Subject: Joint actuator for our small laboratory arm

Hello,

We build small robot arms and sell them through dealers to laboratories and colleges. For the wrist we need a cylindrical servo joint with gear, motor and drive electronics in one body. We expect to need 1,500 a year. Dealers do our repairs, so they must be able to change the electronics without opening the gear or the motor.

The joint carries 0.9 kg on a 0.2 m lever, with its axis in any direction. That means 1.8 N m lasting at 60 rpm, 3.3 N m at ordinary starts and stops, and 6.6 N m for a moment in a crash stop. Play at the output should stay under 2 arcmin. Please keep within 55 mm diameter, 65 mm length and 400 g.

Our bracket and link are fixed, and both lie at the output end. The bracket has six evenly spaced M2.5 screws on a 44.5 mm circle, reaching 4 mm into the joint. The link has eight on a 28.8 mm circle, reaching 12 mm in, and a recess 34.5 mm across and 2 mm deep that must centre it. The link is closed across the middle. Grease must not reach the link's outside or the motor.

The harness arrives from the side near the rear, midway between two bracket screws, and must unplug from outside. It brings 24 to 36 V with 36 W lasting, a separate control supply, CAN, and a 3 V backup cell. The joint must know its angle at switch-on without a homing run. The stop button cuts the motor supply only; a loaded joint must then sink at less than 30 degrees a second.

We have our own machining, grinding, sheet metal and printing, and regular suppliers for castings, mouldings, forgings, heat treatment, coatings, electronics, gears, motors and standard parts. The arms work indoors, in dry rooms.

Regards

# The design

## What the lever asks of the gear

The payload gives 0.9 × 9.81 × 0.2 = 1.8 N m, as torque with the axis level and as tilt with it upright. Play under 2 arcmin and 65 mm of length settle the gear.

| Gear | At the brief's limits | Verdict |
|---|---|---|
| Two-stage planetary | Several arcmin of play in a small gear | Loses on play |
| Strain wave, 101:1 | Motor at 6,060 rpm; the winding below would need 24 V rms between phases, and 24 V DC gives 17 at best | Needs another winding, though torque isn't short |
| Strain wave, 51:1 | Motor at 3,060 rpm | Chosen |

I take a matched size 8 set of the hat type. Its flexspline has 100 teeth and a flange that turns outward, so the flange can be clamped between housing and bearing ring. The circular spline has 102 teeth and becomes the output, right at the link. The ratio is 102 / 2 = 51.

In a crash stop the 0.15 mm sleeve sees 6,600 / (2π × 9.9² × 0.15) = 71 N/mm² of shear, before its bending and notches. The drive limits ordinary stops to 3.3 N m.

## A motor that fits 24 V

At 70% gear efficiency the motor gives 1.8 / (51 × 0.7) = 0.050 N m lasting, 0.092 at starts and 0.185 in a crash stop. A frameless kit, 38 mm across with a 10 mm stack, is rated at 0.07 and 0.19 N m. A cased motor would add its own shell and bearings; here housing and shaft do that work.

The kit gives 0.065 N m per ampere rms, with 2 ohm between phases. At 3.3 N m and 60 rpm it takes 1.4 A and about 14.5 V rms. Shaft power is 30 W and copper loss 3 × 1.4² × 1 = 6 W, so these short peaks draw 36 W. Lasting draw is 18 W, plus up to 2.4 W for the electronics, at 0.1 A and 24 V.

## A bearing between two bolt circles

The link's clearance holes reach out to 28.8 + 2.7 = 31.5 mm, and the bracket's threads in to 44.5 − 2.5 = 42 mm. The bearing must live between them.

- A 30 × 37 × 4 thin ball bearing is cut by the link's holes.
- A 35 × 44 × 5 is cut by the bracket's threads, and at any height by the long screws that run through the ring on the same circle.
- One row of crossed rollers fits, with races ground straight into the rings. Their corners lie at 32.5 and 39.5 mm.

I use 44 rollers of 2.5 mm on a 36 mm circle. Half of them work in each direction, so 1.8 N m of tilt puts 4 × 1.8 / (22 × 0.036) = 9 N of axial force on the worst roller, or 13 N along its 45° contact.

The outer ring stays whole for stiffness. The inner ring is split at the race, so that the rollers can go in. The link's bolts pass through circular spline and inner ring, 8.5 mm in all, and screw into the lower race, so they clamp the split. At 6.6 N m and friction of 0.15 each needs 6.6 / (0.0144 × 0.15 × 8) = 380 N of tension. Six M2 screws hold the flexspline's flange to the outer ring and need 330 N each by the same sum.

The price is thin metal: only 0.48 mm stands between the link's holes and the corner of the inner race. The case must stay on the raceway.

## Length saved inside the gear

The front shaft bearing, a 686, sits in a 17 mm boss that reaches 6 mm into the flexspline, whose bore is 19.7 mm. A 685 sits in the rear plate, 23.5 mm behind it centre to centre. A wave washer squeezed by 0.3 mm preloads both.

The wave generator is pressed on the shaft with retaining compound. Some 170 mm² of bond at 5 N/mm² and 3 mm radius holds about 2.5 N m, against 0.19 from the motor, so no key is needed. Housing and gear have 0.1 mm of float. The gear finds its centre while running, and only then are its two long screws tightened.

## Sinking slowly without a brake

A spring brake some 10 mm long would take the joint from 56.5 to 66.5 mm, over the limit. The separate control supply offers another way: after a stop the drive shorts the phases. The load turns the motor with 1.8 / 51 × 0.7 = 0.025 N m, and the shorted winding resists with 0.065² / 3 = 0.0014 N m per rad/s. That settles at 17.5 rad/s, or 20 degrees a second at the output.

For the angle, a chip on the board reads a magnet on the shaft's tail. A small counter on the backup cell keeps count of motor turns. A second encoder at the output would need room beside the gear, or a hollow shaft.

## Leads, heat and the drive

One round board hangs 8 mm under the rear plate. Three phase leads and two thermistor leads run half round a channel in that plate to a latched plug, with slack to unplug it. A fixed shroud round the magnet holder keeps them off it. The harness socket faces an 8.5 × 5.6 mm window in the cap.

A 3 mm silicone pad, squeezed to 2.4, leads the bridge's heat into the cap's floor. O-rings on both faces of the flexspline's flange, a lip seal round the output and a sealed front bearing keep the grease in; the closed link covers the gear's face.

## Made from bar and tube

At 1,500 a year, casting tools would save little, since the bores, seats and threads would still have to be cut.

| Piece | Material | Process and what it asks |
|---|---|---|
| Housing, rear cap | 6061-T6 | Turned, milled or drilled, black anodised; seats masked |
| Rear plate | 6061-T6 | Turned; spigot and bearing seat in one chucking |
| Outer ring, inner ring, lower race | 16MnCr5 | Turned from tube, drilled soft, races case-hardened and ground |
| Motor shaft | 42CrMo4 | Turned, seats ground in one holding; relief at each shoulder |
| Magnet holder | Brass C360 | Turned; not magnetic |
| Lead bush | PA12 | Printed from powder |
| Drive board | FR4 | Six layers, placed and reflowed |
| Gear set, motor kit, rollers, bearings, seals, screws | – | Bought |

## Building it, and changing the drive

Stator and dowel are bonded into the housing. The shaft, with rotor and bearings, goes in from the rear, and the rear plate closes it. The reducer is built apart: rollers between the rings, seal, circular spline, then flexspline. It goes on the housing, and the wave generator is pressed in from the front against a prop under the shaft's tail. Magnet, board and cap follow.

A dealer pulls out the harness plug, takes out four cap screws and three board screws and unplugs the motor. Gear and motor stay shut. The new board's encoder must be calibrated and the joint's zero set again, since the count of turns lies on the board.

## Check against the brief

| Target | Verdict |
|---|---|
| 55 × 65 mm | Met: 50 × 56.5 mm |
| 400 g | About 350 g estimated; to be weighed |
| 1.8 N m lasting at 60 rpm | Motor torque met, 0.050 of 0.07 N m; the gear's rating at 3,060 rpm isn't shown, and its maker has to confirm it; heat relies on the bracket and is to be tested |
| 3.3 N m at starts and stops | Within voltage; above the motor's lasting rating, so duty is to be tested |
| 6.6 N m crash stop | Motor 0.185 of 0.19 N m, almost no margin; to be tested |
| Play under 2 arcmin | To be tested |
| 36 W lasting | Met: about 20 W |
| Harness from the side | Met: one six-pin socket, rated 3 A, behind the window |
| Bracket and link | Screws met: threads 4.5 mm deep for the bracket's 4, and 3.5 + 5 + 3.5 = 12 mm for the link's 12. The spline stands 3 mm proud for the 2 mm recess, but its 34.5 mm rim still needs a tolerance matched to the recess |
| Grease kept in | To be tested; the link's face and bolt threads have no seal in the model and need sealant |
| Sinks under 30 degrees a second | 20 worked out with a cold winding, some 27 with one 90 K hotter; a gear that loses less than 30% sinks faster still, so its loss has to be measured and the descent tested hot |
| Angle at switch-on | Met while the backup cell is live and plugged in; after that the zero must be set again |
| Electronics changed alone | Met |

Weak spots, of which I accept only the last:

- With all power lost, a loaded joint runs back freely: a slow descent is missed there. The drive board needs a relay that joins the phases through resistors whenever its coil is dead, since a bare short at 3,060 rpm, or 320 rad/s, could load the gear with 0.0014 × 320 × 51 / 0.7 = 33 N m, five times its 6.6. With five times the winding's resistance the load sinks at some 100 degrees a second instead of 20; whether that is safe on the arm, the gear's load at full speed and the room on the board have still to be checked.
- At full lasting load some 20 − 11 = 9 W must leave through the side and rear, 0.0104 m². In still air, at 10 W/m²K, that is a rise of almost 90 K, so the bracket has to take much of the heat. Whatever the bracket takes, the drive slows the joint, and stops it if that isn't enough, before its surface can burn a hand; the thermistor reading for that has to be found by test, and it may cost lasting speed, which would miss the 60 rpm. The bracket's size and material have to be asked of the buyer, and its share of the heat worked out.
- The harness plug holds by friction only. If it works loose, a loaded joint runs back and the zero is lost, so the cap needs a cable clamp that opens from outside.
- The wave generator is bonded on, so a worn gear goes back to the factory.

The model below doesn't have the relay or the cable clamp yet. Those, the open points in the table, the bracket's share of the heat and the test for the thermistor's reading hold up its release.

design.py (build123d, millimetres) builds the pieces and their assembly, and ends with product, the parts list, where each made piece names the folder of its shop programs. Its other words: bodies: what moves as one, the first standing still; joins: how the copies of a body hold; joints: a tree, each at 0 in the pose drawn; flexible: thin and springy; couples: gears, screws, belts and cables; cables: drawn only; order: each copy with the way it comes from, and how far; show: about six seconds of the product at work; yearly: how many are made in a year; spec: the ratings, loads, sizes and flows of such a product; drives: what moves each axis; tools: tool points with their payload; unit: two parts of one bought reducer or screw; tolerances: datums, sizes and fits that matter, by piece. Part 1 of 2:

FILE: design.py
"""Strain wave joint actuator, 50 mm, 51:1: frameless motor, hat-type gear, crossed roller output bearing, drive in the cap."""

import math

from build123d import *


# ---- The stack, from the rear face up
BODY_D = 50
CAP_H = 17
HOUSING_H = 24
FLANGE_T = 2.5
RING_H = 10
OUTPUT_PROUD = 3
HUB_SUNK = 1
Z_HOUSING = CAP_H
Z_FLANGE = Z_HOUSING + HOUSING_H
Z_RING = Z_FLANGE + FLANGE_T
Z_OUTPUT = Z_RING + RING_H + OUTPUT_PROUD
Z_HUB = Z_OUTPUT - HUB_SUNK

# ---- Edges, fits and screws
EDGE = 0.3
LEAD_IN = 0.5
PILOT_PLAY = 0.02
GEAR_FLOAT = 0.1  # on the housing's spigot, so that the reducer can centre itself on the running wave generator
BOND_GAP = 0.04
SLIP = 0.01
PRESS = 0.01
SEAT_BAND = [0, 0.005]  # limits of the shaft's pressed seats
M2, M2_PITCH, M2_CLEAR, M2_MOUTH = 2, 0.4, 2.2, 2.4
M25, M25_PITCH, M25_CLEAR, M25_MOUTH = 2.5, 0.45, 2.7, 3
PAN_D, PAN_H, PAN_L = 3.5, 1.3, 5  # JIS B 1111 M2 x 5
PAN_BORE_D, PAN_BORE_H = 3.8, 1.5
SUNK_D, SUNK_SEAT_D = 4.48, 4.9  # ISO 10642 M2, 0.2 under the face
DRILL_POINT = 140

# ---- Outer ring
BOLT_CIRCLE = 44.5
MOUNT_ANGLES = [60 * k for k in range(6)]
NOTCH_ANGLES = [a + 30 for a in MOUNT_ANGLES]
RING_SCREW_ANGLES = NOTCH_ANGLES[::3]
NOTCH_W, NOTCH_H, NOTCH_HOLE_D = 4.5, 2.6, 2.4
MOUNT_THREAD, MOUNT_DRILL = 4.5, 6  # depths
RETAINER_ANGLES = [a + 15 for a in MOUNT_ANGLES]
RETAINER_THREAD, RETAINER_DRILL, RETAINER_POCKET = 3.3, 4.5, 1.8
RING_BORE, FLANGE_PILOT_D, FLANGE_PILOT_DEPTH = 36.4, 37.2, 1.8
SEAL_D, SEAL_W, SEAL_SEAT_H = 37, 2, 2.3
SEAL_PRESS, LIP_GRIP = 0.1, 0.3  # the press is ISO 6194-1's for a metal case in an H8 bore
SEAL_CASE_T, SEAL_CASE_H, SEAL_CASE_BORE = 0.2, 1.85, 35.6

# ---- Crossed roller bearing
ROLLERS, ROLLER_D, ROLLER_L, ROLLER_CIRCLE = 44, 2.5, 2.4, 36
RACE_V = ROLLER_D * math.sqrt(2)  # across the raceway's corners, with no play: the rings are gauged, and take the grade of rollers that is 0.002 tight
RACE_AT = 4.5
Z_RACE = Z_RING + RACE_AT
OIL_GROOVE_W, OIL_GROOVE_D = 0.6, 40
INNER_H, INNER_BORE, INNER_LAND_D, INNER_LAND_H = 5, 24, 35.2, 2.2
LOWER_H, LOWER_BORE, LOWER_SPIGOT_H = 3.5, 21.6, 1.2
CLAMP_ANGLES = [45 + 90 * k for k in range(4)]

# ---- Circular spline: the output
OUTPUT_D, OUTPUT_CIRCLE, OUTPUT_NOTCH_H = 34.5, 28.8, 1.5
OUTPUT_TURN = 5
OUTPUT_ANGLES = [22.5 + 45 * k for k in range(8)]
OUTPUT_NOTCH_ANGLES = [90 * k for k in range(4)]
Z_SPLINE = Z_RACE + INNER_H
SPLINE_T = Z_OUTPUT - Z_SPLINE
SPLINE_SPIGOT_H = 1
SPLINE_TEETH, SPLINE_TIP_D, SPLINE_ROOT_D = 102, 20.7, 21.4

# ---- Flexspline, drawn round and just clear of the mesh
FLEX_TEETH, FLEX_TIP_D, FLEX_BORE, FLEX_WALL = 100, 20.6, 19.7, 0.15
FLEX_H = Z_OUTPUT - 0.3 - Z_FLANGE
FLEX_FACE_W = 4
FLANGE_BORE, DIAPHRAGM_AT, FLANGE_SPIGOT_BORE, FLANGE_SPIGOT_H = 35, 2.2, 35.8, 1.5
CORD, ORING_D, GLAND_W, GLAND_H = 1, 38, 1.3, 0.8
RATIO = SPLINE_TEETH // (SPLINE_TEETH - FLEX_TEETH)

# ---- Wave generator: it comes with the gear set, its cam ground and matched and its bearing on
CAM_D, CAM_LIFT, CAM_TURN, CAM_MAJOR_AT = 14.5, 0.2, 14, 45
CAM_FLANK_R, WAVE_PRESS = 7.9, 0.02  # the flatter arcs of the oval, and the flexible bearing's grip on it
HUB_CIRCLE, HUB_MOUTH = 10.6, 2.7
HUB_ANGLES = [90 * k for k in range(4)]
WAVE_W, WAVE_INNER_D, WAVE_OUTER_BORE = 3.5, 15.8, 18.4
BALLS, BALL_D, BALL_CIRCLE, BALL_AT = 21, 1.6, 17.1, 1.9
CAGE_W, CAGE_FROM, CAGE_TO = 1, 0.3, 3.1
CAM_NECK_D, CAM_COLLAR_D, CAM_COLLAR_T = 8, 15.6, 1

# ---- Housing
GROOVES, GROOVE_W, GROOVE_DEPTH, GROOVE_PITCH = 3, 2.5, 0.9, 4.8
GROOVE_LEVELS = [HOUSING_H / 2 + GROOVE_PITCH * (k - (GROOVES - 1) / 2) for k in range(GROOVES)]
FRONT_BORE, FRONT_D, BEARING_W, FRONT_RINGS = 6, 13, 5, (8.2, 10.8)  # 686
FRONT_WALL, SPIGOT_H, BOSS_D, LIP_T, LIP_D = 2, 1.6, 17, 1, 11
FRONT_THREAD, FRONT_DRILL = 7, 8.2
REAR_CIRCLE, REAR_THREAD, REAR_DRILL = 42.5, 5.8, 7
PLATE_SCREW_ANGLES = [22.5 + 90 * k for k in range(4)]
CAP_KEY = 10  # one screw and its lug stand so far out of step, and the cap goes on one way only
CAP_SCREW_ANGLES = [45 + CAP_KEY, 135, 225, 315]
DOWEL_ANGLE, DOWEL_D, DOWEL_L, DOWEL_IN, DOWEL_DRILL = 0, 2.5, 6, 3.5, 4.5  # ISO 2338 m6, too thick for the plate's screw holes
DOWEL_HOLE_D, DOWEL_MOUTH, DOWEL_CLEAR = DOWEL_D + PILOT_PLAY, DOWEL_D + 0.3, DOWEL_D + 0.2
Z_CAM = Z_FLANGE + BEARING_W
CAM_H = Z_HUB - Z_CAM

# ---- Frameless motor, 12 slots and 14 poles
STATOR_D, STATOR_BORE, STACK, STATOR_SHOULDER = 38, 21, 10, 0.5
SLOTS, SLOT_ROOT_D, TOOTH_W, SHOE_T, SLOT_MOUTH = 12, 33.6, 2.8, 0.9, 1.6
COIL_FROM, COIL_TO, COIL_HALF_WIDTHS, END_TURN, LINK_RING_T = 11.7, 16, (3, 4), 3.6, 0.8
POLES, ROTOR_D, ROTOR_BORE, ROTOR_L, YOKE_D, BAND_T, POLE_GAP = 14, 20, 10, 11, 16.4, 0.15, 0.6
STATOR_SEAT_D = STATOR_D + BOND_GAP
STATOR_SEAT_H = (HOUSING_H + STACK) / 2
Z_STATOR = Z_HOUSING + STATOR_SEAT_H - STACK
Z_ROTOR = Z_STATOR - (ROTOR_L - STACK) / 2
Z_LEADS = Z_STATOR - END_TURN - LINK_RING_T
BEAD_D, BEAD_L, BEAD_H = 1.4, 3, 1

# ---- Rear plate
CAP_BORE = 47
PLATE_D, PLATE_T, PLATE_SPIGOT_H = CAP_BORE - 0.06, 3, 1.2
REAR_BORE, REAR_D, REAR_RINGS = 5, 11, (6.9, 9.1)  # 685
REAR_SEAT_D = REAR_D + SLIP
PLATE_BOSS_D, PLATE_H, PLATE_LIP_D = 15, 8.5, 8.8
SHROUD_D, SHROUD_H = 11, 6
CHANNEL_BORE, CHANNEL_D, CHANNEL_H = 13, 27, 2.7
WASHER_D, WASHER_BORE, WASHER_T, WASHER_ROOM, WASHER_PRELOAD, WAVES = 10.8, 9.2, 0.15, 1, 0.3, 3
LEAD_SLOT_L, LEAD_SLOT_W, LEAD_SLOT_R, LEAD_SLOT_Y = 12, 5.4, 1.6, -11.2
BUSH_WALL, BUSH_PLAY, BUSH_SLIT = 0.8, 0.2, 1.2
PHASE_LEAD_D, SENSE_LEAD_D, LEAD_BEND_R, LEAD_END_Y = 0.9, 0.7, 2.8, -12
POST_CIRCLE, POST_H, POST_AF, POST_STUD, POST_THREAD = 34, 8, 4, 4, 4.5
POST_ANGLES = [90 + 120 * k for k in range(3)]
Z_PLATE = Z_HOUSING - PLATE_T
Z_REAR_BEARING = Z_PLATE + PLATE_H - BEARING_W

# ---- Shaft and encoder magnet
SHAFT_L, TAIL_D, TAIL_L = 44, 4, 4
REAR_SHOULDER_D, COLLAR_D, COLLAR_T, FRONT_SHOULDER_D = 6.5, 12, 1.5, 8
RELIEF_W, RELIEF_H = 0.8, 0.15
HOLDER_D, HOLDER_H, HOLDER_BORE, MAGNET_D, MAGNET_H = 8, 7, TAIL_D + PILOT_PLAY, 6, 2.5
Z_SHAFT = Z_HUB - SHAFT_L
Z_HOLDER = Z_SHAFT + TAIL_L - HOLDER_H

# ---- Cap and drive
WINDOW_W, WINDOW_H, WINDOW_R, WINDOW_AT = 8.5, 5.6, 0.8, CAP_H / 2
CAP_FLOOR, POCKET_D, LUG_D, LUG_TOP, LUG_FILLET = 2, 46.6, 4.4, 11, 3
BOARD_D, BOARD_T, BOARD_TAB_W, BOARD_TAB_TO, BOARD_NOTCH_D = 42, 1.6, 10, 22, LUG_D + 1
Z_BOARD_TOP = Z_PLATE - POST_H
Z_BOARD = Z_BOARD_TOP - BOARD_T
POWER_PITCH, POWER_PIN, POWER_HOLE_D = 2, 0.5, 0.75  # PHD 2.0, 2 x 3: its 7.9 x 5 plug passes the window, holds by friction and pulls straight out
POWER_SOCKET, POWER_MOUTH, POWER_LEGS_AT, POWER_LEG = (7.9, 6.5, 5), (6.8, 5, 3.8), 8, 3  # mouth, key and legs are estimated
POWER_SOCKET_Y = -22.6  # its face, just clear of the cap's bore
CONTACT_PITCH = 1.5  # Molex CLIK-Mate 1.5: the motor's socket has its outline; height, mouth and latch are estimated
MOTOR_SOCKET, MOTOR_PLUG, MOTOR_SOCKET_Y, PLUG_FLOOR = (11.8, 6.35, 6), (9.2, 4, 6), 10.6, 1.3
CANS_AT, CAN_ROOM_D, CAN_ROOM_H = [(10.8, 8.5), (15.2, -0.6)], 7.4, 1  # the two 6.3 x 7.7 bulk capacitors, and their pockets in the rear plate
PAD_SIZE, PAD_AT = (10, 15, 3), (-13.5, 1.2)

ON_FLOOR = (Align.CENTER, Align.CENTER, Align.MIN)
HANGING = (Align.CENTER, Align.CENTER, Align.MAX)


def polar(circle, angle):
    """x, y on a circle of that diameter."""
    return circle / 2 * math.cos(math.radians(angle)), circle / 2 * math.sin(math.radians(angle))


def spots(circle, angles, z=0, up=True):
    """Places on a bolt circle, with x outward, on a face that looks up or down."""
    return [Pos(*polar(circle, a), z) * Rot(0, 0, a) * Rot(0 if up else 180, 0, 0) for a in angles]


def chamfered(corners):
    """A half section's (diameter, z) points, from corners (diameter, z) and (diameter, z, chamfer)."""
    points = []
    for k, (d, z, *size) in enumerate(corners):
        for other in (corners[k - 1], corners[(k + 1) % len(corners)]) if size else ():
            share = size[0] / math.hypot((other[0] - d) / 2, other[1] - z)
            points.append((d + (other[0] - d) * share, z + (other[1] - z) * share))
        points += [] if size else [(d, z)]
    return points


def half_section(corners):
    """The sketch that a round piece is revolved from."""
    with BuildSketch(Plane.XZ) as sketch:
        with BuildLine():
            Polyline([(d / 2, z) for d, z in chamfered(corners)], close=True)
        make_face()
    return sketch.sketch


def ring_section(bore, outside, z0, z1, edge=0):
    size = (edge,) if edge else ()
    return half_section([(bore, z0, *size), (outside, z0, *size), (outside, z1, *size), (bore, z1, *size)])


def tapped_holes(places, d, pitch, mouth, thread, drilled):
    """Blind tapped holes in the part being built: chamfered mouth, thread, tap drill and its point."""
    core = d - pitch
    point = core / 2 / math.tan(math.radians(DRILL_POINT / 2))
    cut = revolve(half_section([(0, 0), (mouth, 0), (d, (d - mouth) / 2), (d, -thread), (core, -thread), (core, -drilled), (0, -drilled - point)]), Axis.Z, mode=Mode.PRIVATE)
    with Locations(places):
        add(cut, mode=Mode.SUBTRACT)


def notches(circle, angles, z):
    """Screw seats that are open to the rim."""
    with BuildSketch(Plane.XY.offset(z)) as sketch:
        with Locations(spots(circle, angles)):
            SlotCenterPoint((NOTCH_W, 0), (0, 0), NOTCH_W)
    return sketch.sketch


def teeth(count, inner_d, outer_d, z):
    """A toothed outline between two diameters."""
    with BuildSketch(Plane.XY.offset(z)) as sketch:
        flanks = ((inner_d, -0.36), (outer_d, -0.15), (outer_d, 0.15), (inner_d, 0.36))
        Polygon(*[polar(d, (k + share) * 360 / count) for k in range(count) for d, share in flanks], align=None)
    return sketch.sketch


def oval_arcs():
    """The cam's four arcs about its major axis x: end radius, and the point where end and flank meet."""
    a, b = CAM_D / 2 + CAM_LIFT, CAM_D / 2 - CAM_LIFT
    drop = CAM_FLANK_R - b
    end_r = (CAM_FLANK_R**2 - a**2 - drop**2) / (2 * (CAM_FLANK_R - a))
    lean = math.atan2(drop, a - end_r)
    return a, b, end_r, (a - end_r + end_r * math.cos(lean), end_r * math.sin(lean))


def oval(z, undersize=0):
    a, b, _, (x, y) = oval_arcs()
    with BuildSketch(Plane.XY.offset(z).rotated((0, 0, CAM_MAJOR_AT))) as sketch:
        with BuildLine():
            for s in (1, -1):
                ThreePointArc((s * x, -s * y), (s * a, 0), (s * x, s * y))
                ThreePointArc((s * x, s * y), (0, s * b), (-s * x, s * y))
        make_face()
        if undersize:
            offset(amount=-undersize / 2)
    return sketch.sketch


def hex_socket(across_flats, z):
    with BuildSketch(Plane.XY.offset(z)) as sketch:
        RegularPolygon(across_flats / 2, 6, major_radius=False)
    return sketch.sketch


# ---------------------------------------------------------------- Output bearing

RACE_OUT, RACE_IN = ROLLER_CIRCLE + RACE_V, ROLLER_CIRCLE - RACE_V
OUTER_FLANK, INNER_FLANK = (RACE_OUT - RING_BORE) / 2, (INNER_LAND_D - RACE_IN) / 2
OUTER_RING_SECTION = [
    (FLANGE_PILOT_D, 0, EDGE), (BODY_D, 0, EDGE), (BODY_D, RING_H, EDGE), (SEAL_D, RING_H, 0.2), (SEAL_D, RING_H - SEAL_SEAT_H), (RING_BORE, RING_H - SEAL_SEAT_H),
    (RING_BORE, RACE_AT + OUTER_FLANK), (RACE_OUT, RACE_AT), (RING_BORE, RACE_AT - OUTER_FLANK), (RING_BORE, FLANGE_PILOT_DEPTH), (FLANGE_PILOT_D, FLANGE_PILOT_DEPTH)]
INNER_RING_SECTION = [
    (INNER_BORE, 0, EDGE), (RACE_IN, 0), (INNER_LAND_D, INNER_FLANK), (INNER_LAND_D, INNER_LAND_H), (OUTPUT_D, INNER_LAND_H + EDGE), (OUTPUT_D, INNER_H, EDGE), (INNER_BORE, INNER_H, EDGE)]
LOWER_RACE_SECTION = [
    (LOWER_BORE, 0, EDGE), (INNER_LAND_D, 0, EDGE), (INNER_LAND_D, LOWER_H - INNER_FLANK), (RACE_IN, LOWER_H), (INNER_BORE - SLIP, LOWER_H),
    (INNER_BORE - SLIP, LOWER_H + LOWER_SPIGOT_H, EDGE), (LOWER_BORE, LOWER_H + LOWER_SPIGOT_H)]


def make_outer_ring():
    with BuildPart() as ring:
        revolve(half_section(OUTER_RING_SECTION), Axis.Z)
        revolve(ring_section(RING_BORE, OIL_GROOVE_D, RACE_AT - OIL_GROOVE_W / 2, RACE_AT + OIL_GROOVE_W / 2), Axis.Z, mode=Mode.SUBTRACT)
        extrude(notches(BOLT_CIRCLE, NOTCH_ANGLES, RING_H), -NOTCH_H, mode=Mode.SUBTRACT)
        with Locations(spots(BOLT_CIRCLE, NOTCH_ANGLES, RING_H)):
            Hole(NOTCH_HOLE_D / 2)
        tapped_holes(spots(BOLT_CIRCLE, MOUNT_ANGLES, RING_H), M25, M25_PITCH, M25_MOUTH, MOUNT_THREAD, MOUNT_DRILL)
        tapped_holes(spots(BOLT_CIRCLE, RETAINER_ANGLES, up=False), M2, M2_PITCH, M2_MOUTH, RETAINER_THREAD, RETAINER_DRILL)
    return ring.part


def make_inner_ring():
    """The upper half of the split inner ring: seal land, threads for circular spline and lower race, and holes that the link's bolts pass through."""
    with BuildPart() as ring:
        revolve(half_section(INNER_RING_SECTION), Axis.Z)
        with Locations(spots(OUTPUT_CIRCLE, OUTPUT_ANGLES, INNER_H)):
            Hole(M25_CLEAR / 2)
        with Locations(spots(OUTPUT_CIRCLE, OUTPUT_NOTCH_ANGLES + CLAMP_ANGLES, INNER_H)):
            CounterSinkHole(M2 / 2, M2_MOUTH / 2, counter_sink_angle=90)
    return ring.part


def make_lower_race():
    """The lower half of the inner ring: flank, joint face and spigot are ground together. The link's eight bolts screw into it, and so clamp the split."""
    with BuildPart() as race:
        revolve(half_section(LOWER_RACE_SECTION), Axis.Z)
        with Locations(spots(OUTPUT_CIRCLE, CLAMP_ANGLES, up=False)):
            CounterBoreHole(M2_CLEAR / 2, PAN_BORE_D / 2, PAN_BORE_H)
        with Locations(spots(OUTPUT_CIRCLE, OUTPUT_ANGLES, up=False)):
            CounterSinkHole(M25 / 2, M25_MOUTH / 2, counter_sink_angle=90)
    return race.part


def make_roller():
    with BuildPart() as roller:
        Cylinder(ROLLER_D / 2, ROLLER_L)
        chamfer(roller.edges().filter_by(GeomType.CIRCLE), 0.15)
    return roller.part


def make_lip_seal_case():
    """The seal's drawn steel cup, which holds it in the outer ring."""
    outside, under = SEAL_D + SEAL_PRESS, SEAL_CASE_H - SEAL_CASE_T
    inside = outside - 2 * SEAL_CASE_T
    with BuildPart() as case:
        revolve(half_section([(inside, 0), (outside, 0, 0.1), (outside, SEAL_CASE_H), (SEAL_CASE_BORE, SEAL_CASE_H), (SEAL_CASE_BORE, under), (inside, under)]), Axis.Z)
    return case.part


def make_lip_seal():
    """Moulded onto its case, whose face it covers; the lip leans toward the grease."""
    outside, rim, lip = SEAL_D + SEAL_PRESS, SEAL_D - 0.9, OUTPUT_D - LIP_GRIP
    with BuildPart() as seal:
        revolve(half_section([(rim, 0), (outside, 0, 0.2), (outside, SEAL_W), (OUTPUT_D + 0.4, SEAL_W), (lip, 0.6), (lip + 0.7, 0.4), (rim - 0.5, SEAL_W - 0.5), (rim, SEAL_W - 0.5)]), Axis.Z)
        add(make_lip_seal_case(), mode=Mode.SUBTRACT)
    return seal.part


# ---------------------------------------------------------------- Strain wave gear

CAM_COLLAR_AT = CAM_H - WAVE_W - CAM_COLLAR_T
CAM_SECTION = [
    (FRONT_BORE - PRESS, 0, EDGE), (CAM_NECK_D, 0), (CAM_NECK_D, CAM_COLLAR_AT), (CAM_COLLAR_D, CAM_COLLAR_AT), (CAM_COLLAR_D, CAM_H), (FRONT_BORE - PRESS, CAM_H, 0.2)]


def make_circular_spline():
    pilot = INNER_BORE - SLIP
    with BuildPart() as spline:
        revolve(half_section([(0, -SPLINE_SPIGOT_H), (pilot, -SPLINE_SPIGOT_H, EDGE), (pilot, 0), (OUTPUT_D, 0, 0.2), (OUTPUT_D, SPLINE_T, 0.2), (0, SPLINE_T)]), Axis.Z)
        extrude(notches(OUTPUT_CIRCLE, OUTPUT_NOTCH_ANGLES, SPLINE_T), -OUTPUT_NOTCH_H, mode=Mode.SUBTRACT)
        with Locations(spots(OUTPUT_CIRCLE, OUTPUT_ANGLES, SPLINE_T)):
            Hole(M25_CLEAR / 2)
        with Locations(spots(OUTPUT_CIRCLE, OUTPUT_NOTCH_ANGLES, SPLINE_T)):
            Hole(M2_CLEAR / 2)
        extrude(teeth(SPLINE_TEETH, SPLINE_TIP_D, SPLINE_ROOT_D, -SPLINE_SPIGOT_H), SPLINE_T + SPLINE_SPIGOT_H, mode=Mode.SUBTRACT)
    return spline.part


def make_flexspline():
    """Hat type: toothed sleeve, diaphragm, and a flange with a pilot and an O-ring gland on each face."""
    sleeve, pilot, deck = FLEX_BORE + 2 * FLEX_WALL, FLANGE_PILOT_D - SLIP, DIAPHRAGM_AT + FLEX_WALL
    with BuildPart() as flex:
        revolve(half_section([
            (FLANGE_BORE, 0, EDGE), (BODY_D, 0, 0.2), (BODY_D, FLANGE_T, EDGE), (pilot, FLANGE_T), (pilot, FLANGE_T + FLANGE_SPIGOT_H, 0.2), (FLANGE_SPIGOT_BORE, FLANGE_T + FLANGE_SPIGOT_H),
            (FLANGE_SPIGOT_BORE, deck), (sleeve, deck, LEAD_IN), (sleeve, FLEX_H), (FLEX_BORE, FLEX_H), (FLEX_BORE, DIAPHRAGM_AT, LEAD_IN + 0.1), (FLANGE_BORE, DIAPHRAGM_AT)]), Axis.Z)
        extrude(teeth(FLEX_TEETH, sleeve + 0.1, FLEX_TIP_D, FLEX_H), -FLEX_FACE_W, dir=(0, 0, 1))
        with Locations((0, 0, FLEX_H)):
            Hole(FLEX_BORE / 2, FLEX_FACE_W + 1)
        for z in (0, FLANGE_T - GLAND_H):
            revolve(ring_section(ORING_D + CORD - GLAND_W, ORING_D + CORD + GLAND_W, z, z + GLAND_H), Axis.Z, mode=Mode.SUBTRACT)
        with Locations(spots(BOLT_CIRCLE, NOTCH_ANGLES + RETAINER_ANGLES, FLANGE_T)):
            Hole(M2_CLEAR / 2)
    return flex.part


def make_cam():
    with BuildPart() as cam:
        revolve(half_section(CAM_SECTION), Axis.Z)
        with BuildPart(mode=Mode.SUBTRACT):
            with Locations((0, 0, CAM_H)):
                Cylinder(CAM_COLLAR_D, WAVE_W, align=HANGING)
            extrude(oval(CAM_H - WAVE_W), WAVE_W, mode=Mode.SUBTRACT)
        chamfer(cam.faces().sort_by(Axis.Z)[-1].outer_wire().edges(), 0.2)
        with Locations(spots(HUB_CIRCLE, HUB_ANGLES, CAM_H)):
            CounterSinkHole(M2 / 2, HUB_MOUTH / 2, counter_sink_angle=90)
    return cam.part


def ball_track():
    with BuildSketch(Plane.XZ) as sketch:
        with Locations((BALL_CIRCLE / 2, BALL_AT)):
            Circle(BALL_D / 2 + 0.02)
    return sketch.sketch


def make_wave_inner_ring():
    with BuildPart() as ring:  # oval inside and round outside
        Cylinder(WAVE_INNER_D / 2, WAVE_W, align=ON_FLOOR)
        chamfer(ring.edges().sort_by(Axis.Z)[-1], 0.1)
        revolve(ball_track(), Axis.Z, mode=Mode.SUBTRACT)
        extrude(oval(0, WAVE_PRESS), WAVE_W, mode=Mode.SUBTRACT)
    return ring.part


def make_wave_outer_ring():
    with BuildPart() as ring:
        revolve(ring_section(WAVE_OUTER_BORE, FLEX_BORE, 0, WAVE_W, 0.1), Axis.Z)
        revolve(ball_track(), Axis.Z, mode=Mode.SUBTRACT)
    return ring.part


def make_wave_ball():
    with BuildPart() as ball:
        Sphere(BALL_D / 2)
    return ball.part


def make_wave_cage():
    """A crown cage, its prongs upward."""
    with BuildPart() as cage:
        revolve(ring_section(BALL_CIRCLE - CAGE_W, BALL_CIRCLE + CAGE_W, CAGE_FROM, CAGE_TO), Axis.Z)
        with Locations((0, 0, BALL_AT)), PolarLocations(BALL_CIRCLE / 2, BALLS):
            Cylinder(BALL_D / 2 + 0.02, 2 * CAGE_W, rotation=(0, 90, 0), mode=Mode.SUBTRACT)
            Box(2 * CAGE_W, BALL_D * 0.6, BALL_D, align=ON_FLOOR, mode=Mode.SUBTRACT)
    return cage.part


def make_o_ring():
    with BuildPart() as ring:
        Torus((ORING_D + CORD) / 2, CORD / 2)
    return ring.part


# ---------------------------------------------------------------- Motor

WINDING_ROOM_D = STATOR_D - 2 * STATOR_SHOULDER
BOSS_TOP = HOUSING_H + BEARING_W + LIP_T
SPIGOT_D = FLANGE_BORE - GEAR_FLOAT
HOUSING_SECTION = [
    (STATOR_SEAT_D, 0, LEAD_IN), (BODY_D, 0, 0.2), (BODY_D, HOUSING_H, LEAD_IN), (SPIGOT_D, HOUSING_H), (SPIGOT_D, HOUSING_H + SPIGOT_H, EDGE),
    (BOSS_D, HOUSING_H + SPIGOT_H), (BOSS_D, BOSS_TOP, LEAD_IN), (LIP_D, BOSS_TOP), (LIP_D, BOSS_TOP - LIP_T), (FRONT_D + SLIP, BOSS_TOP - LIP_T), (FRONT_D + SLIP, HOUSING_H - FRONT_WALL, LEAD_IN),
    (WINDING_ROOM_D, HOUSING_H - FRONT_WALL), (WINDING_ROOM_D, STATOR_SEAT_H), (STATOR_SEAT_D, STATOR_SEAT_H)]
PLATE_SPIGOT_D, PLATE_DECK = STATOR_SEAT_D - PILOT_PLAY, PLATE_T + PLATE_SPIGOT_H
PLATE_SEAT_AT = PLATE_H - BEARING_W - WASHER_ROOM
PLATE_SECTION = [
    (PLATE_LIP_D, -SHROUD_H, EDGE), (SHROUD_D, -SHROUD_H, EDGE), (SHROUD_D, 0), (PLATE_D, 0, EDGE), (PLATE_D, PLATE_T, 0.2), (PLATE_SPIGOT_D, PLATE_T), (PLATE_SPIGOT_D, PLATE_DECK, EDGE),
    (PLATE_BOSS_D, PLATE_DECK), (PLATE_BOSS_D, PLATE_H, EDGE), (REAR_SEAT_D, PLATE_H, EDGE), (REAR_SEAT_D, PLATE_SEAT_AT), (PLATE_LIP_D, PLATE_SEAT_AT)]
BUSH_H = PLATE_DECK - CHANNEL_H
REAR_SHOULDER_AT, FRONT_SHOULDER_AT = Z_REAR_BEARING + BEARING_W - Z_SHAFT, Z_FLANGE - Z_SHAFT
ROTOR_AT = Z_ROTOR - Z_SHAFT
COLLAR_AT = ROTOR_AT + ROTOR_L
ROTOR_SEAT_D = ROTOR_BORE - BOND_GAP
SHAFT_SECTION = [
    (0, 0), (TAIL_D, 0, EDGE), (TAIL_D, TAIL_L), (REAR_BORE, TAIL_L, 0.2), (REAR_BORE, REAR_SHOULDER_AT), (REAR_SHOULDER_D, REAR_SHOULDER_AT), (REAR_SHOULDER_D, ROTOR_AT),
    (ROTOR_SEAT_D, ROTOR_AT, LEAD_IN), (ROTOR_SEAT_D, COLLAR_AT), (COLLAR_D, COLLAR_AT), (COLLAR_D, COLLAR_AT + COLLAR_T, EDGE), (FRONT_SHOULDER_D, COLLAR_AT + COLLAR_T),
    (FRONT_SHOULDER_D, FRONT_SHOULDER_AT), (FRONT_BORE, FRONT_SHOULDER_AT), (FRONT_BORE, SHAFT_L, LEAD_IN), (0, SHAFT_L)]
SHAFT_RELIEFS = [(TAIL_D, TAIL_L - RELIEF_W), (REAR_BORE, REAR_SHOULDER_AT - RELIEF_W), (ROTOR_SEAT_D, COLLAR_AT - RELIEF_W), (FRONT_BORE, FRONT_SHOULDER_AT)]
HOLDER_SECTION = [
    (MAGNET_D + BOND_GAP, 0, 0.2), (HOLDER_D, 0, 0.2), (HOLDER_D, HOLDER_H, EDGE), (HOLDER_BORE, HOLDER_H, 0.1), (HOLDER_BORE, MAGNET_H), (MAGNET_D + BOND_GAP, MAGNET_H)]


def make_housing():
    with BuildPart() as housing:
        revolve(half_section(HOUSING_SECTION), Axis.Z)
        with BuildSketch(Plane.XZ):
            for z in GROOVE_LEVELS:
                with BuildLine():
                    arc = ThreePointArc((BODY_D / 2, z - GROOVE_W / 2), (BODY_D / 2 - GROOVE_DEPTH, z), (BODY_D / 2, z + GROOVE_W / 2))
                    Polyline(arc @ 1, (BODY_D / 2 + 1, z), arc @ 0)
                make_face()
        revolve(axis=Axis.Z, mode=Mode.SUBTRACT)
        tapped_holes(spots(BOLT_CIRCLE, NOTCH_ANGLES, HOUSING_H), M2, M2_PITCH, M2_MOUTH, FRONT_THREAD, FRONT_DRILL)
        with Locations(spots(BOLT_CIRCLE, RETAINER_ANGLES, HOUSING_H)):  # the retaining screws' heads lie here and clock the gear
            Hole(PAN_BORE_D / 2, RETAINER_POCKET)
        tapped_holes(spots(REAR_CIRCLE, PLATE_SCREW_ANGLES + CAP_SCREW_ANGLES, up=False), M2, M2_PITCH, M2_MOUTH, REAR_THREAD, REAR_DRILL)
        with Locations(spots(REAR_CIRCLE, [DOWEL_ANGLE], up=False)):
            CounterSinkHole(DOWEL_HOLE_D / 2, DOWEL_MOUTH / 2, DOWEL_DRILL, 90)
    return housing.part


def lead_slot(grow=0):
    """The opening that the motor's plug passes through."""
    with BuildSketch() as sketch:
        with Locations((0, LEAD_SLOT_Y)):
            RectangleRounded(LEAD_SLOT_L + 2 * grow, LEAD_SLOT_W + 2 * grow, LEAD_SLOT_R + grow)
    return sketch.sketch


def make_rear_plate():
    """Carries the rear bearing; the shroud under it reaches past the magnet holder, so that no lead can touch what turns."""
    with BuildPart() as plate:
        revolve(half_section(PLATE_SECTION), Axis.Z)
        revolve(ring_section(CHANNEL_BORE, CHANNEL_D, 0, CHANNEL_H), Axis.Z, mode=Mode.SUBTRACT)  # the leads' slack lies here
        with Locations(spots(REAR_CIRCLE, PLATE_SCREW_ANGLES + CAP_SCREW_ANGLES, up=False)):
            Hole(M2_CLEAR / 2)
        with Locations(spots(REAR_CIRCLE, [DOWEL_ANGLE], up=False)):
            Hole(DOWEL_CLEAR / 2)
        with Locations(spots(POST_CIRCLE, POST_ANGLES, up=False)):
            CounterSinkHole(M2 / 2, M2_MOUTH / 2, counter_sink_angle=90)
        with Locations(CANS_AT):
            Cylinder(CAN_ROOM_D / 2, CAN_ROOM_H, align=ON_FLOOR, mode=Mode.SUBTRACT)
        extrude(lead_slot(), PLATE_DECK, mode=Mode.SUBTRACT)
    return plate.part


def make_lead_bush():
    """Lines the plate's slot; it is slit, to go over the leads once their plug has passed."""
    with BuildPart() as bush:
        for grow, height in ((-BUSH_PLAY, -BUSH_H), (BUSH_WALL, BUSH_WALL)):
            extrude(lead_slot(grow), height)
        extrude(lead_slot(-BUSH_PLAY - BUSH_WALL), BUSH_H, both=True, mode=Mode.SUBTRACT)
        with Locations((0, LEAD_SLOT_Y - LEAD_SLOT_W / 2)):
            Box(BUSH_SLIT, LEAD_SLOT_W, 2 * BUSH_H, mode=Mode.SUBTRACT)
    return bush.part


def make_motor_shaft():
    with BuildPart() as shaft:
        revolve(half_section(SHAFT_SECTION), Axis.Z)
        for d, z in SHAFT_RELIEFS:
            revolve(ring_section(d - 2 * RELIEF_H, d + 1, z, z + RELIEF_W), Axis.Z, mode=Mode.SUBTRACT)
    return shaft.part


def make_magnet_holder():
    with BuildPart() as holder:
        revolve(half_section(HOLDER_SECTION), Axis.Z)
    return holder.part


def make_stator():
    with BuildPart() as stator:
        revolve(half_section([(SLOT_ROOT_D, 0), (STATOR_D, 0, EDGE), (STATOR_D, STACK, 0.2), (SLOT_ROOT_D, STACK)]), Axis.Z)
        with BuildSketch():
            Circle(STATOR_BORE / 2 + SHOE_T)
            with PolarLocations(STATOR_BORE / 2, SLOTS, 180 / SLOTS):
                Rectangle(4 * SHOE_T, SLOT_MOUTH, mode=Mode.SUBTRACT)
            with PolarLocations(STATOR_BORE / 2, SLOTS):
                Rectangle((SLOT_ROOT_D - STATOR_BORE) / 2 + 1, TOOTH_W, align=(Align.MIN, Align.CENTER))
            Circle(STATOR_BORE / 2, mode=Mode.SUBTRACT)
        extrude(amount=STACK)
    return stator.part


def make_winding():
    """One coil on each tooth, and the ring that links them to the three leads."""
    with BuildPart() as coil:
        for x, half in zip((COIL_FROM, COIL_TO), COIL_HALF_WIDTHS):
            with BuildSketch(Plane.YZ.offset(x)):
                with Locations((0, STACK / 2)):
                    RectangleRounded(2 * half, STACK + 2 * END_TURN, 2)
        loft()
        Box(STATOR_D, TOOTH_W, STACK, align=ON_FLOOR, mode=Mode.SUBTRACT)
    with BuildPart() as winding:
        revolve(ring_section(2 * COIL_FROM - 1, 2 * COIL_TO + 1, -END_TURN - LINK_RING_T, -END_TURN), Axis.Z)
        with PolarLocations(0, SLOTS):
            add(coil.part)
    return winding.part


def make_rotor():
    with BuildPart() as rotor:
        revolve(ring_section(YOKE_D, ROTOR_D, 0, ROTOR_L), Axis.Z)
        with PolarLocations(ROTOR_D / 2, POLES):
            Box(ROTOR_D - YOKE_D + 1, POLE_GAP, ROTOR_L, align=ON_FLOOR, mode=Mode.SUBTRACT)
        revolve(half_section([(ROTOR_BORE, 0, 0.2), (YOKE_D, 0), (YOKE_D, ROTOR_L), (ROTOR_BORE, ROTOR_L, 0.2)]), Axis.Z)
    return rotor.part


def make_rotor_band():
    with BuildPart() as band:
        revolve(ring_section(ROTOR_D, ROTOR_D + 2 * BAND_T, 0, ROTOR_L), Axis.Z)
    return band.part


def make_thermistor():
    with BuildPart() as bead:
        Box(BEAD_L, BEAD_D, BEAD_H, align=HANGING)
        fillet(bead.edges().filter_by(Axis.Z), 0.5)
    return bead.part


def make_bearing_inner(bore, rings):
    with BuildPart() as ring:
        revolve(ring_section(bore, rings[0], 0, BEARING_W, 0.15), Axis.Z)
        with Locations((0, 0, BEARING_W / 2)):
            Torus(sum(rings) / 4, (rings[1] - rings[0]) / 4 + 0.25, mode=Mode.SUBTRACT)
    return ring.part


def make_bearing_outer(outside, rings):
    """The ring with its balls and seals as one."""
    with BuildPart() as ring:
        revolve(ring_section(rings[1], outside, 0, BEARING_W, 0.15), Axis.Z)
        revolve(ring_section(rings[0] + 0.1, rings[1], 0.3, BEARING_W - 0.3), Axis.Z)
        with Locations((0, 0, BEARING_W / 2)):
            Torus(sum(rings) / 4, (rings[1] - rings[0]) / 4 + 0.22)
    return ring.part


def make_wave_washer():
    """At its free height, which is more than its room."""
    rise, middle = (WASHER_ROOM + WASHER_PRELOAD - WASHER_T) / 2, (WASHER_D + WASHER_BORE) / 2
    with BuildPart() as wave:
        for k in range(13):
            with BuildSketch(Plane.XZ.rotated((0, 0, k * 30 / WAVES))):
                with Locations((middle / 2, WASHER_T / 2 + rise * (1 - math.cos(k * math.pi / 6)))):
                    Rectangle((WASHER_D - WASHER_BORE) / 2, WASHER_T)
        loft()
    with BuildPart() as washer:
        with PolarLocations(0, WAVES):
            add(wave.part)
    return washer.part


# ---------------------------------------------------------------- Cap and drive

CAP_CORE_D = REAR_CIRCLE - LUG_D - 0.5
CAP_SECTION = [(0, 0), (BODY_D, 0, LEAD_IN), (BODY_D, CAP_H, 0.2), (CAP_BORE, CAP_H, EDGE), (CAP_BORE, LUG_TOP), (CAP_CORE_D, LUG_TOP), (CAP_CORE_D, CAP_FLOOR), (0, CAP_FLOOR)]


def make_rear_cap():
    with BuildPart() as cap:
        revolve(half_section(CAP_SECTION), Axis.Z)
        with BuildSketch(Plane.XY.offset(CAP_FLOOR)) as pocket:  # the board's room, with a solid lug under each screw
            Circle(POCKET_D / 2)
            with Locations(spots(REAR_CIRCLE, CAP_SCREW_ANGLES)):
                Circle(LUG_D / 2, mode=Mode.SUBTRACT)
            fillet(pocket.vertices().group_by(lambda v: round(math.hypot(v.X, v.Y), 2))[-1], LUG_FILLET)
        extrude(amount=LUG_TOP - CAP_FLOOR, mode=Mode.SUBTRACT)
        with Locations(spots(REAR_CIRCLE, CAP_SCREW_ANGLES, up=False)):
            CounterSinkHole(M2_CLEAR / 2, SUNK_SEAT_D / 2, LUG_TOP, 90)
        with BuildSketch(Plane.XZ):
            with Locations((0, WINDOW_AT)):
                RectangleRounded(WINDOW_W, WINDOW_H, WINDOW_R)
        extrude(amount=BODY_D, mode=Mode.SUBTRACT)
    return cap.part


def make_drive_board():
    with BuildPart() as board:
        with BuildSketch() as outline:
            Circle(BOARD_D / 2)
            Rectangle(BOARD_TAB_W, BOARD_TAB_TO, align=(Align.CENTER, Align.MAX))
            fillet(outline.vertices(), 0.8)
            with Locations(spots(REAR_CIRCLE, CAP_SCREW_ANGLES)):
                Circle(BOARD_NOTCH_D / 2, mode=Mode.SUBTRACT)
        extrude(amount=BOARD_T)
        with Locations(spots(POST_CIRCLE, POST_ANGLES, BOARD_T)):
            Hole(M2_CLEAR / 2)
        with Locations((0, POWER_SOCKET_Y + POWER_LEGS_AT, BOARD_T)), GridLocations(POWER_PITCH, POWER_PITCH, 3, 2):
            Hole(POWER_HOLE_D / 2)
    return board.part


def make_thermal_pad():
    with BuildPart() as pad:
        Box(*PAD_SIZE, align=ON_FLOOR)
    return pad.part


def make_power_socket():
    """Side entry, two rows of three pins whose legs go through the board, and a keyway in the roof. Its face lies at y = 0."""
    height, inward = POWER_SOCKET[2], (Align.CENTER, Align.MIN, Align.CENTER)
    with BuildPart() as socket:
        with Locations((0, 0, height / 2)):
            Box(*POWER_SOCKET, align=inward)
            Box(*POWER_MOUTH, align=inward, mode=Mode.SUBTRACT)
        with Locations((0, 0, height)):
            Box(POWER_PITCH, POWER_MOUTH[1], height / 2, align=inward, mode=Mode.SUBTRACT)
        for row in (-POWER_PITCH / 2, POWER_PITCH / 2):
            with Locations((0, POWER_LEGS_AT + row, height / 2 + row)), GridLocations(POWER_PITCH, 0, 3, 1):
                Box(POWER_PIN, POWER_LEGS_AT + row - 1, POWER_PIN, align=(Align.CENTER, Align.MAX, Align.CENTER))
                Box(POWER_PIN, POWER_PIN, height / 2 + row + POWER_LEG, align=HANGING)
    return socket.part


def plug_outline(play, z):
    """The motor plug's body with its keying latch."""
    with BuildSketch(Plane.XY.offset(z)) as sketch:
        Rectangle(MOTOR_PLUG[0] + play, MOTOR_PLUG[1] + play)
        with Locations((0, MOTOR_PLUG[1] / 2)):
            Rectangle(3 + play, 1.2 + play)
    return sketch.sketch


def make_motor_socket():
    with BuildPart() as socket:
        Box(*MOTOR_SOCKET, align=ON_FLOOR)
        extrude(plug_outline(0.1, PLUG_FLOOR), MOTOR_SOCKET[2], mode=Mode.SUBTRACT)
        with Locations((0, -MOTOR_SOCKET[1] / 2, 0)), GridLocations(CONTACT_PITCH, 0, 5, 1):
            Box(0.4, 1.2, 0.25, align=(Align.CENTER, Align.MAX, Align.MIN))
    return socket.part


def make_motor_plug():
    with BuildPart() as plug:
        extrude(plug_outline(0, 0), MOTOR_PLUG[2])
        with Locations((0, 0, MOTOR_PLUG[2])), GridLocations(CONTACT_PITCH, 0, 5, 1):
            Hole(0.6, 1)
    return plug.part


# ---------------------------------------------------------------- Standard parts


def shank(length):
    return [(0, -length), (M2 - 0.5, -length), (M2, 0.25 - length)]


def make_socket_screw(length):
    with BuildPart() as screw:
        revolve(half_section([*shank(length), (M2, 0), (3.8, 0), (3.8, 2, 0.2), (0, 2)]), Axis.Z)
        extrude(hex_socket(1.5, 2), -1.1, mode=Mode.SUBTRACT)
    return screw.part


def make_sunk_screw(length):
    with BuildPart() as screw:
        revolve(half_section([*shank(length), (M2, (M2 - SUNK_D) / 2), (SUNK_D, 0), (0, 0)]), Axis.Z)
        extrude(hex_socket(1.3, 0), -0.8, mode=Mode.SUBTRACT)
    return screw.part


def make_pan_screw():
    with BuildPart() as screw:
        revolve(half_section([*shank(PAN_L), (M2, 0), (PAN_D, 0), (PAN_D, PAN_H), (0, PAN_H)]), Axis.Z)
        fillet(screw.edges().sort_by(Axis.Z)[-1], 0.7)
        with BuildPart(mode=Mode.SUBTRACT):  # cross recess
            with Locations((0, 0, PAN_H)):
                Cone(0.3, 1.2, 1.1, align=HANGING)
                with GridLocations(2.5, 2.5, 2, 2):
                    Box(2, 2, PAN_H, align=HANGING, mode=Mode.SUBTRACT)
    return screw.part


def make_standoff():
    """Stud upward, thread in its lower end."""
    with BuildPart() as post:
        extrude(hex_socket(POST_AF, 0), POST_H)
        with Locations((0, 0, POST_H)):
            Cylinder(M2 / 2, POST_STUD, align=ON_FLOOR)
        Cylinder(M2 / 2, POST_THREAD, align=ON_FLOOR, mode=Mode.SUBTRACT)
    return post.part


def make_pin(d, length):
    with BuildPart() as pin:
        Cylinder(d / 2, length, align=ON_FLOOR)
        chamfer(pin.edges().filter_by(GeomType.CIRCLE), 0.2)
    return pin.part

ROLLER_ANGLES = [360 / ROLLERS * k for k in range(ROLLERS)]
BALL_ANGLES = [360 / BALLS * k for k in range(BALLS)]
Z_WAVE = Z_HUB - WAVE_W
Z_PLUG_TOP = Z_BOARD_TOP + PLUG_FLOOR + MOTOR_PLUG[2]
BEAD_AT = (1.5 * CONTACT_PITCH, LEAD_END_Y)

if __name__ == "__main__":
    output, rotor = Rot(0, 0, OUTPUT_TURN), Rot(0, 0, CAM_TURN)
    roller, ball, pan_screw, standoff = make_roller(), make_wave_ball(), make_pan_screw(), make_standoff()
    ring_screw, plate_screw, cap_screw = make_socket_screw(16), make_socket_screw(8), make_sunk_screw(20)
    assembly = Compound(children=[
        Pos(0, 0, Z_HOUSING) * make_housing(),  # Housing-1
        Pos(0, 0, Z_RING) * make_outer_ring(),  # Outer ring-1
        *[place * Rot(0, 45 if k % 2 else -45, 0) * roller for k, place in enumerate(spots(ROLLER_CIRCLE, ROLLER_ANGLES, Z_RACE))],  # Roller
        output * Pos(0, 0, Z_RACE) * make_inner_ring(),  # Inner ring-1
        output * Pos(0, 0, Z_RACE - LOWER_H) * make_lower_race(),  # Lower race-1
        *[output * place * pan_screw for place in spots(OUTPUT_CIRCLE, CLAMP_ANGLES, Z_RACE - LOWER_H + PAN_BORE_H, up=False)],  # Race screw
        Pos(0, 0, Z_RING + RING_H - SEAL_SEAT_H) * make_lip_seal(),  # Lip seal-1
        Pos(0, 0, Z_RING + RING_H - SEAL_SEAT_H) * make_lip_seal_case(),  # Lip seal case-1
        output * Pos(0, 0, Z_SPLINE) * make_circular_spline(),  # Circular spline-1
        *[output * place * Rot(0, 0, 15) * pan_screw for place in spots(OUTPUT_CIRCLE, OUTPUT_NOTCH_ANGLES[::2], Z_OUTPUT - OUTPUT_NOTCH_H)],  # Spline screw
        Pos(0, 0, Z_FLANGE) * make_flexspline(),  # Flexspline-1
        Pos(0, 0, Z_RING - GLAND_H / 2) * make_o_ring(),  # Front O-ring-1
        Pos(0, 0, Z_FLANGE + GLAND_H / 2) * make_o_ring(),  # Rear O-ring-1
        *[place * pan_screw for place in spots(BOLT_CIRCLE, RETAINER_ANGLES, Z_FLANGE, up=False)],  # Retaining screw
        *[place * ring_screw for place in spots(BOLT_CIRCLE, RING_SCREW_ANGLES, Z_RING + RING_H - NOTCH_H)],  # Ring screw
        rotor * Pos(0, 0, Z_CAM) * make_cam(),  # Wave generator cam-1
        rotor * Pos(0, 0, Z_WAVE) * make_wave_inner_ring(),  # Wave bearing inner ring-1
        rotor * Pos(0, 0, Z_WAVE) * make_wave_cage(),  # Wave bearing cage-1
        *[rotor * place * ball for place in spots(BALL_CIRCLE, BALL_ANGLES, Z_WAVE + BALL_AT)],  # Wave bearing ball
        Pos(0, 0, Z_WAVE) * make_wave_outer_ring(),  # Wave bearing outer ring-1
        rotor * Pos(0, 0, Z_SHAFT) * make_motor_shaft(),  # Motor shaft-1
        rotor * Pos(0, 0, Z_ROTOR) * make_rotor(),  # Rotor-1
        rotor * Pos(0, 0, Z_ROTOR) * make_rotor_band(),  # Rotor band-1
        Pos(0, 0, Z_STATOR) * make_stator(),  # Stator-1
        Pos(0, 0, Z_STATOR) * make_winding(),  # Stator winding-1
        Pos(*BEAD_AT, Z_LEADS) * make_thermistor(),  # Thermistor-1
        Pos(0, 0, Z_FLANGE) * make_bearing_inner(FRONT_BORE, FRONT_RINGS),  # Front bearing inner ring-1
        Pos(0, 0, Z_FLANGE) * make_bearing_outer(FRONT_D, FRONT_RINGS),  # Front bearing outer ring-1
        Pos(0, 0, Z_REAR_BEARING) * make_bearing_inner(REAR_BORE, REAR_RINGS),  # Rear bearing inner ring-1
        Pos(0, 0, Z_REAR_BEARING) * make_bearing_outer(REAR_D, REAR_RINGS),  # Rear bearing outer ring-1
        Pos(0, 0, Z_PLATE + PLATE_SEAT_AT) * make_wave_washer(),  # Wave washer-1
        Pos(0, 0, Z_PLATE) * make_rear_plate(),  # Rear plate-1
        Pos(0, 0, Z_PLATE + PLATE_DECK) * make_lead_bush(),  # Lead bush-1
        Pos(*polar(REAR_CIRCLE, DOWEL_ANGLE), Z_HOUSING + DOWEL_IN - DOWEL_L) * make_pin(DOWEL_D, DOWEL_L),  # Dowel-1
        *[place * plate_screw for place in spots(REAR_CIRCLE, PLATE_SCREW_ANGLES, Z_PLATE, up=False)],  # Plate screw
        rotor * Pos(0, 0, Z_HOLDER) * make_magnet_holder(),  # Magnet holder-1
        rotor * Pos(0, 0, Z_HOLDER) * make_pin(MAGNET_D, MAGNET_H),  # Encoder magnet-1
        *[place * Rot(0, 0, 30) * standoff for place in spots(POST_CIRCLE, POST_ANGLES, Z_BOARD_TOP)],  # Standoff
        Pos(0, 0, Z_BOARD) * make_drive_board(),  # Drive board-1
        Pos(0, POWER_SOCKET_Y, Z_BOARD_TOP) * make_power_socket(),  # Power socket-1
        Pos(0, MOTOR_SOCKET_Y, Z_BOARD_TOP) * make_motor_socket(),  # Motor socket-1
        Pos(0, MOTOR_SOCKET_Y, Z_BOARD_TOP + PLUG_FLOOR) * make_motor_plug(),  # Motor plug-1
        *[place * pan_screw for place in spots(POST_CIRCLE, POST_ANGLES, Z_BOARD, up=False)],  # Board screw
        Pos(*PAD_AT, CAP_FLOOR) * make_thermal_pad(),  # Thermal pad-1
        Pos(0, 0, 0) * make_rear_cap(),  # Rear cap-1
        *[place * cap_screw for place in spots(REAR_CIRCLE, CAP_SCREW_ANGLES, (SUNK_SEAT_D - SUNK_D) / 2, up=False)],  # Cap screw
    ])


def copies(name, count):
    return [f"{name}-{k + 1}" for k in range(count)]


def threads(d, pitch, circle, angles, z0, z1, male=False):
    return [{"male": male, "d": d, "pitch": pitch, "from": [*polar(circle, a), z0], "to": [*polar(circle, a), z1]} for a in angles]


def from_above(*names, travel=20):
    return {"put": list(names), "from": [0, 0, 1], "travel": travel}


def from_below(*names, travel=20):
    return {"put": list(names), "from": [0, 0, -1], "travel": travel}


def lead(d, finish, contact, side, z_end):
    """A wire from one of the motor plug's five contacts, half round the plate's channel and up its slot: slack enough to unplug the board."""
    x, z, slant, up = (contact - 3) * CONTACT_PITCH, Z_PLUG_TOP + LEAD_BEND_R, math.sqrt(0.5), [0, 0, 1]
    step, round_r = LEAD_BEND_R * slant, (abs(x) + (MOTOR_SOCKET_Y - LEAD_END_Y) / 2) * slant
    way = [([x, MOTOR_SOCKET_Y, Z_PLUG_TOP - 1], up), ([x, MOTOR_SOCKET_Y, Z_PLUG_TOP], up), ([x + side * step, MOTOR_SOCKET_Y - step, z], [side * slant, -slant, 0]),
           ([side * round_r, 0, z], [0, -1, 0]), ([x + side * step, LEAD_END_Y + step, z], [-side * slant, -slant, 0]), ([x, LEAD_END_Y, z + LEAD_BEND_R], up), ([x, LEAD_END_Y, z_end], up)]
    return {"d": d, "finish": finish, "through": [["frame", at, heading] for at, heading in way]}


GEAR_SET = "strain wave gear component set, hat type, size 8, 51:1"  # its flange and ring are drilled, and its cam is bored, to order
SEAL_UNIT = "thin-section lip seal 34.5 x 37 x 2, NBR in a steel case"  # moulded to order by a seal maker
MOTOR_KT = 0.065  # N m for 1 A rms
MOTOR_KIT = f"frameless servo motor 38 x 10, 24 V, 0.07 N m rated, 0.19 N m peak, torque constant {MOTOR_KT}, 2 ohm between phases"
PAN_SCREW = {"bought": "cross-recessed pan head screw JIS B 1111 M2x5, thread lock", "material": "bolt steel 23MnB4", "finish": "zinc steel", "grams": 0.2, "threads": threads(M2, M2_PITCH, 0, [0], 0, -PAN_L, male=True)}
WAVE_GENERATOR = ["Wave generator cam-1", "Wave bearing inner ring-1", "Wave bearing cage-1", *copies("Wave bearing ball", BALLS)]
RATED_NM, PEAK_NM, RATED_RPM = 1.8, 6.6, 60  # the peak is momentary, for a crash stop: the drive holds every ordinary start and stop to the gear's repeated 3.3 N m
GEAR_EFFICIENCY = 0.7
PEAK_AMPS = PEAK_NM / (RATIO * GEAR_EFFICIENCY * MOTOR_KT)
SUPPLY_VOLTS, SUPPLY_AMPS = 24, 2

product = {
    "name": "Strain wave robot joint actuator",
    "yearly": 1500,
    "pieces": {
        "Housing": {"folder": "housing", "material": "aluminium 6061-T6", "finish": "black anodised",
                    "threads": threads(M2, M2_PITCH, BOLT_CIRCLE, NOTCH_ANGLES, HOUSING_H, HOUSING_H - FRONT_THREAD) + threads(M2, M2_PITCH, REAR_CIRCLE, PLATE_SCREW_ANGLES + CAP_SCREW_ANGLES, 0, REAR_THREAD)},
        "Rear cap": {"folder": "rear_cap", "material": "aluminium 6061-T6", "finish": "black anodised"},
        "Rear plate": {"folder": "rear_plate", "material": "aluminium 6061-T6", "finish": "aluminium"},
        "Outer ring": {"folder": "outer_ring", "material": "case-hardening steel 16MnCr5", "finish": "steel"},
        "Inner ring": {"folder": "inner_ring", "material": "case-hardening steel 16MnCr5", "finish": "steel"},
        "Lower race": {"folder": "lower_race", "material": "case-hardening steel 16MnCr5", "finish": "steel"},
        "Motor shaft": {"folder": "motor_shaft", "material": "alloy steel 42CrMo4", "finish": "steel"},
        "Magnet holder": {"folder": "magnet_holder", "material": "brass C360", "finish": "brass"},
        "Drive board": {"folder": "drive_board", "material": "FR4", "finish": "black plastic"},
        "Lead bush": {"folder": "lead_bush", "material": "PA12", "finish": "white plastic"},
        "Circular spline": {"bought": GEAR_SET, "material": "ductile iron", "finish": "cast iron", "grams": 14},
        "Flexspline": {"bought": GEAR_SET, "material": "alloy steel 42CrMo4", "finish": "steel", "grams": 20},
        "Wave generator cam": {"bought": GEAR_SET, "material": "alloy steel 42CrMo4", "finish": "steel", "grams": 5.4},  # bore within 0.003, oval true to it within 0.005
        "Wave bearing inner ring": {"bought": GEAR_SET, "material": "bearing steel 100Cr6", "finish": "steel", "grams": 0.8},
        "Wave bearing outer ring": {"bought": GEAR_SET, "material": "bearing steel 100Cr6", "finish": "steel", "grams": 1},
        "Wave bearing ball": {"bought": GEAR_SET, "material": "bearing steel 100Cr6", "finish": "steel", "grams": 0.02},
        "Wave bearing cage": {"bought": GEAR_SET, "material": "PA6", "finish": "#8f8c62 plastic", "grams": 0.1},
        "Roller": {"bought": "bearing roller 2.5 x 2.4, hardened and ground, in grades of 0.002 from 2.49 to 2.51", "material": "bearing steel 100Cr6", "finish": "steel", "grams": 0.09},
        "Lip seal": {"bought": SEAL_UNIT, "material": "rubber NBR", "finish": "black rubber", "grams": 0.2},
        "Lip seal case": {"bought": SEAL_UNIT, "material": "steel DC01", "finish": "blackened steel", "grams": 0.4},
        "Front O-ring": {"bought": f"ORING {ORING_D}x{CORD}", "material": "rubber NBR"},
        "Rear O-ring": {"bought": f"ORING {ORING_D}x{CORD}", "material": "rubber NBR"},
        "Stator": {"bought": MOTOR_KIT, "material": "electrical steel M270-35A", "finish": "steel", "grams": 36},
        "Stator winding": {"bought": MOTOR_KIT, "material": "copper", "finish": "copper", "grams": 20},
        "Rotor": {"bought": MOTOR_KIT, "material": "steel and NdFeB", "finish": "nickel", "grams": 19},
        "Rotor band": {"bought": MOTOR_KIT, "material": "glass fibre", "finish": "#c9c27a plastic", "grams": 0.2},
        "Thermistor": {"bought": "NTC thermistor 10k, epoxy bead with two leads", "material": "epoxy", "finish": "black plastic", "grams": 0.01},
        "Front bearing inner ring": {"bought": "BEARING 686"},  # both bearings sealed, class P5
        "Front bearing outer ring": {"bought": "BEARING 686"},
        "Rear bearing inner ring": {"bought": "BEARING 685"},
        "Rear bearing outer ring": {"bought": "BEARING 685"},
        "Wave washer": {"bought": "bearing preload wave washer 9.2 x 10.8 x 0.15, three waves", "material": "spring steel", "finish": "blackened steel", "grams": 0.03, "flexible": True},
        "Encoder magnet": {"bought": f"MAGNET {MAGNET_D}x{MAGNET_H}"},  # magnetised across its diameter
        "Thermal pad": {"bought": "thermal gap pad 10 x 15 x 3, 3 W/mK, one side adhesive", "material": "silicone", "finish": "grey rubber", "grams": 1.2},
        "Power socket": {"bought": "PHD 2.0 type socket, 6 pins in two rows, side entry, friction lock, 3 A", "material": "PA6", "finish": "black plastic", "grams": 0.5},
        "Motor socket": {"bought": "Molex CLIK-Mate 505405 socket, 5 pins, top entry, 3 A", "material": "PA6", "finish": "beige plastic", "grams": 0.5},
        "Motor plug": {"bought": "Molex CLIK-Mate 502578 plug, 5 pins, 3 A", "material": "PA6", "finish": "white plastic", "grams": 0.3},
        "Standoff": {"bought": "hexagon standoff M2 x 8, male and female", "material": "brass C360", "finish": "brass", "grams": 0.9,
                     "threads": threads(M2, M2_PITCH, 0, [0], POST_H, POST_H + POST_STUD, male=True) + threads(M2, M2_PITCH, 0, [0], 0, POST_THREAD)},
        "Dowel": {"bought": f"ISO2338 {DOWEL_D}x{DOWEL_L}"},
        "Ring screw": {"bought": "ISO4762 M2x16", "finish": "blackened steel"},  # class 12.9 at 0.45 N m; all screws and standoffs go in with thread lock
        "Plate screw": {"bought": "ISO4762 M2x8", "finish": "blackened steel"},
        "Cap screw": {"bought": "ISO10642 M2x20", "finish": "blackened steel"},
        "Spline screw": PAN_SCREW,
        "Race screw": PAN_SCREW,
        "Retaining screw": PAN_SCREW,
        "Board screw": PAN_SCREW,
    },
    "bodies": {
        "frame": ["Housing-1"],
        "output": ["Inner ring-1", "Lower race-1", "Circular spline-1", *copies("Race screw", 4), *copies("Spline screw", 2)],
        "rotor": ["Motor shaft-1", "Rotor-1", "Rotor band-1", *WAVE_GENERATOR,
                  "Front bearing inner ring-1", "Rear bearing inner ring-1", "Magnet holder-1", "Encoder magnet-1"],
    },
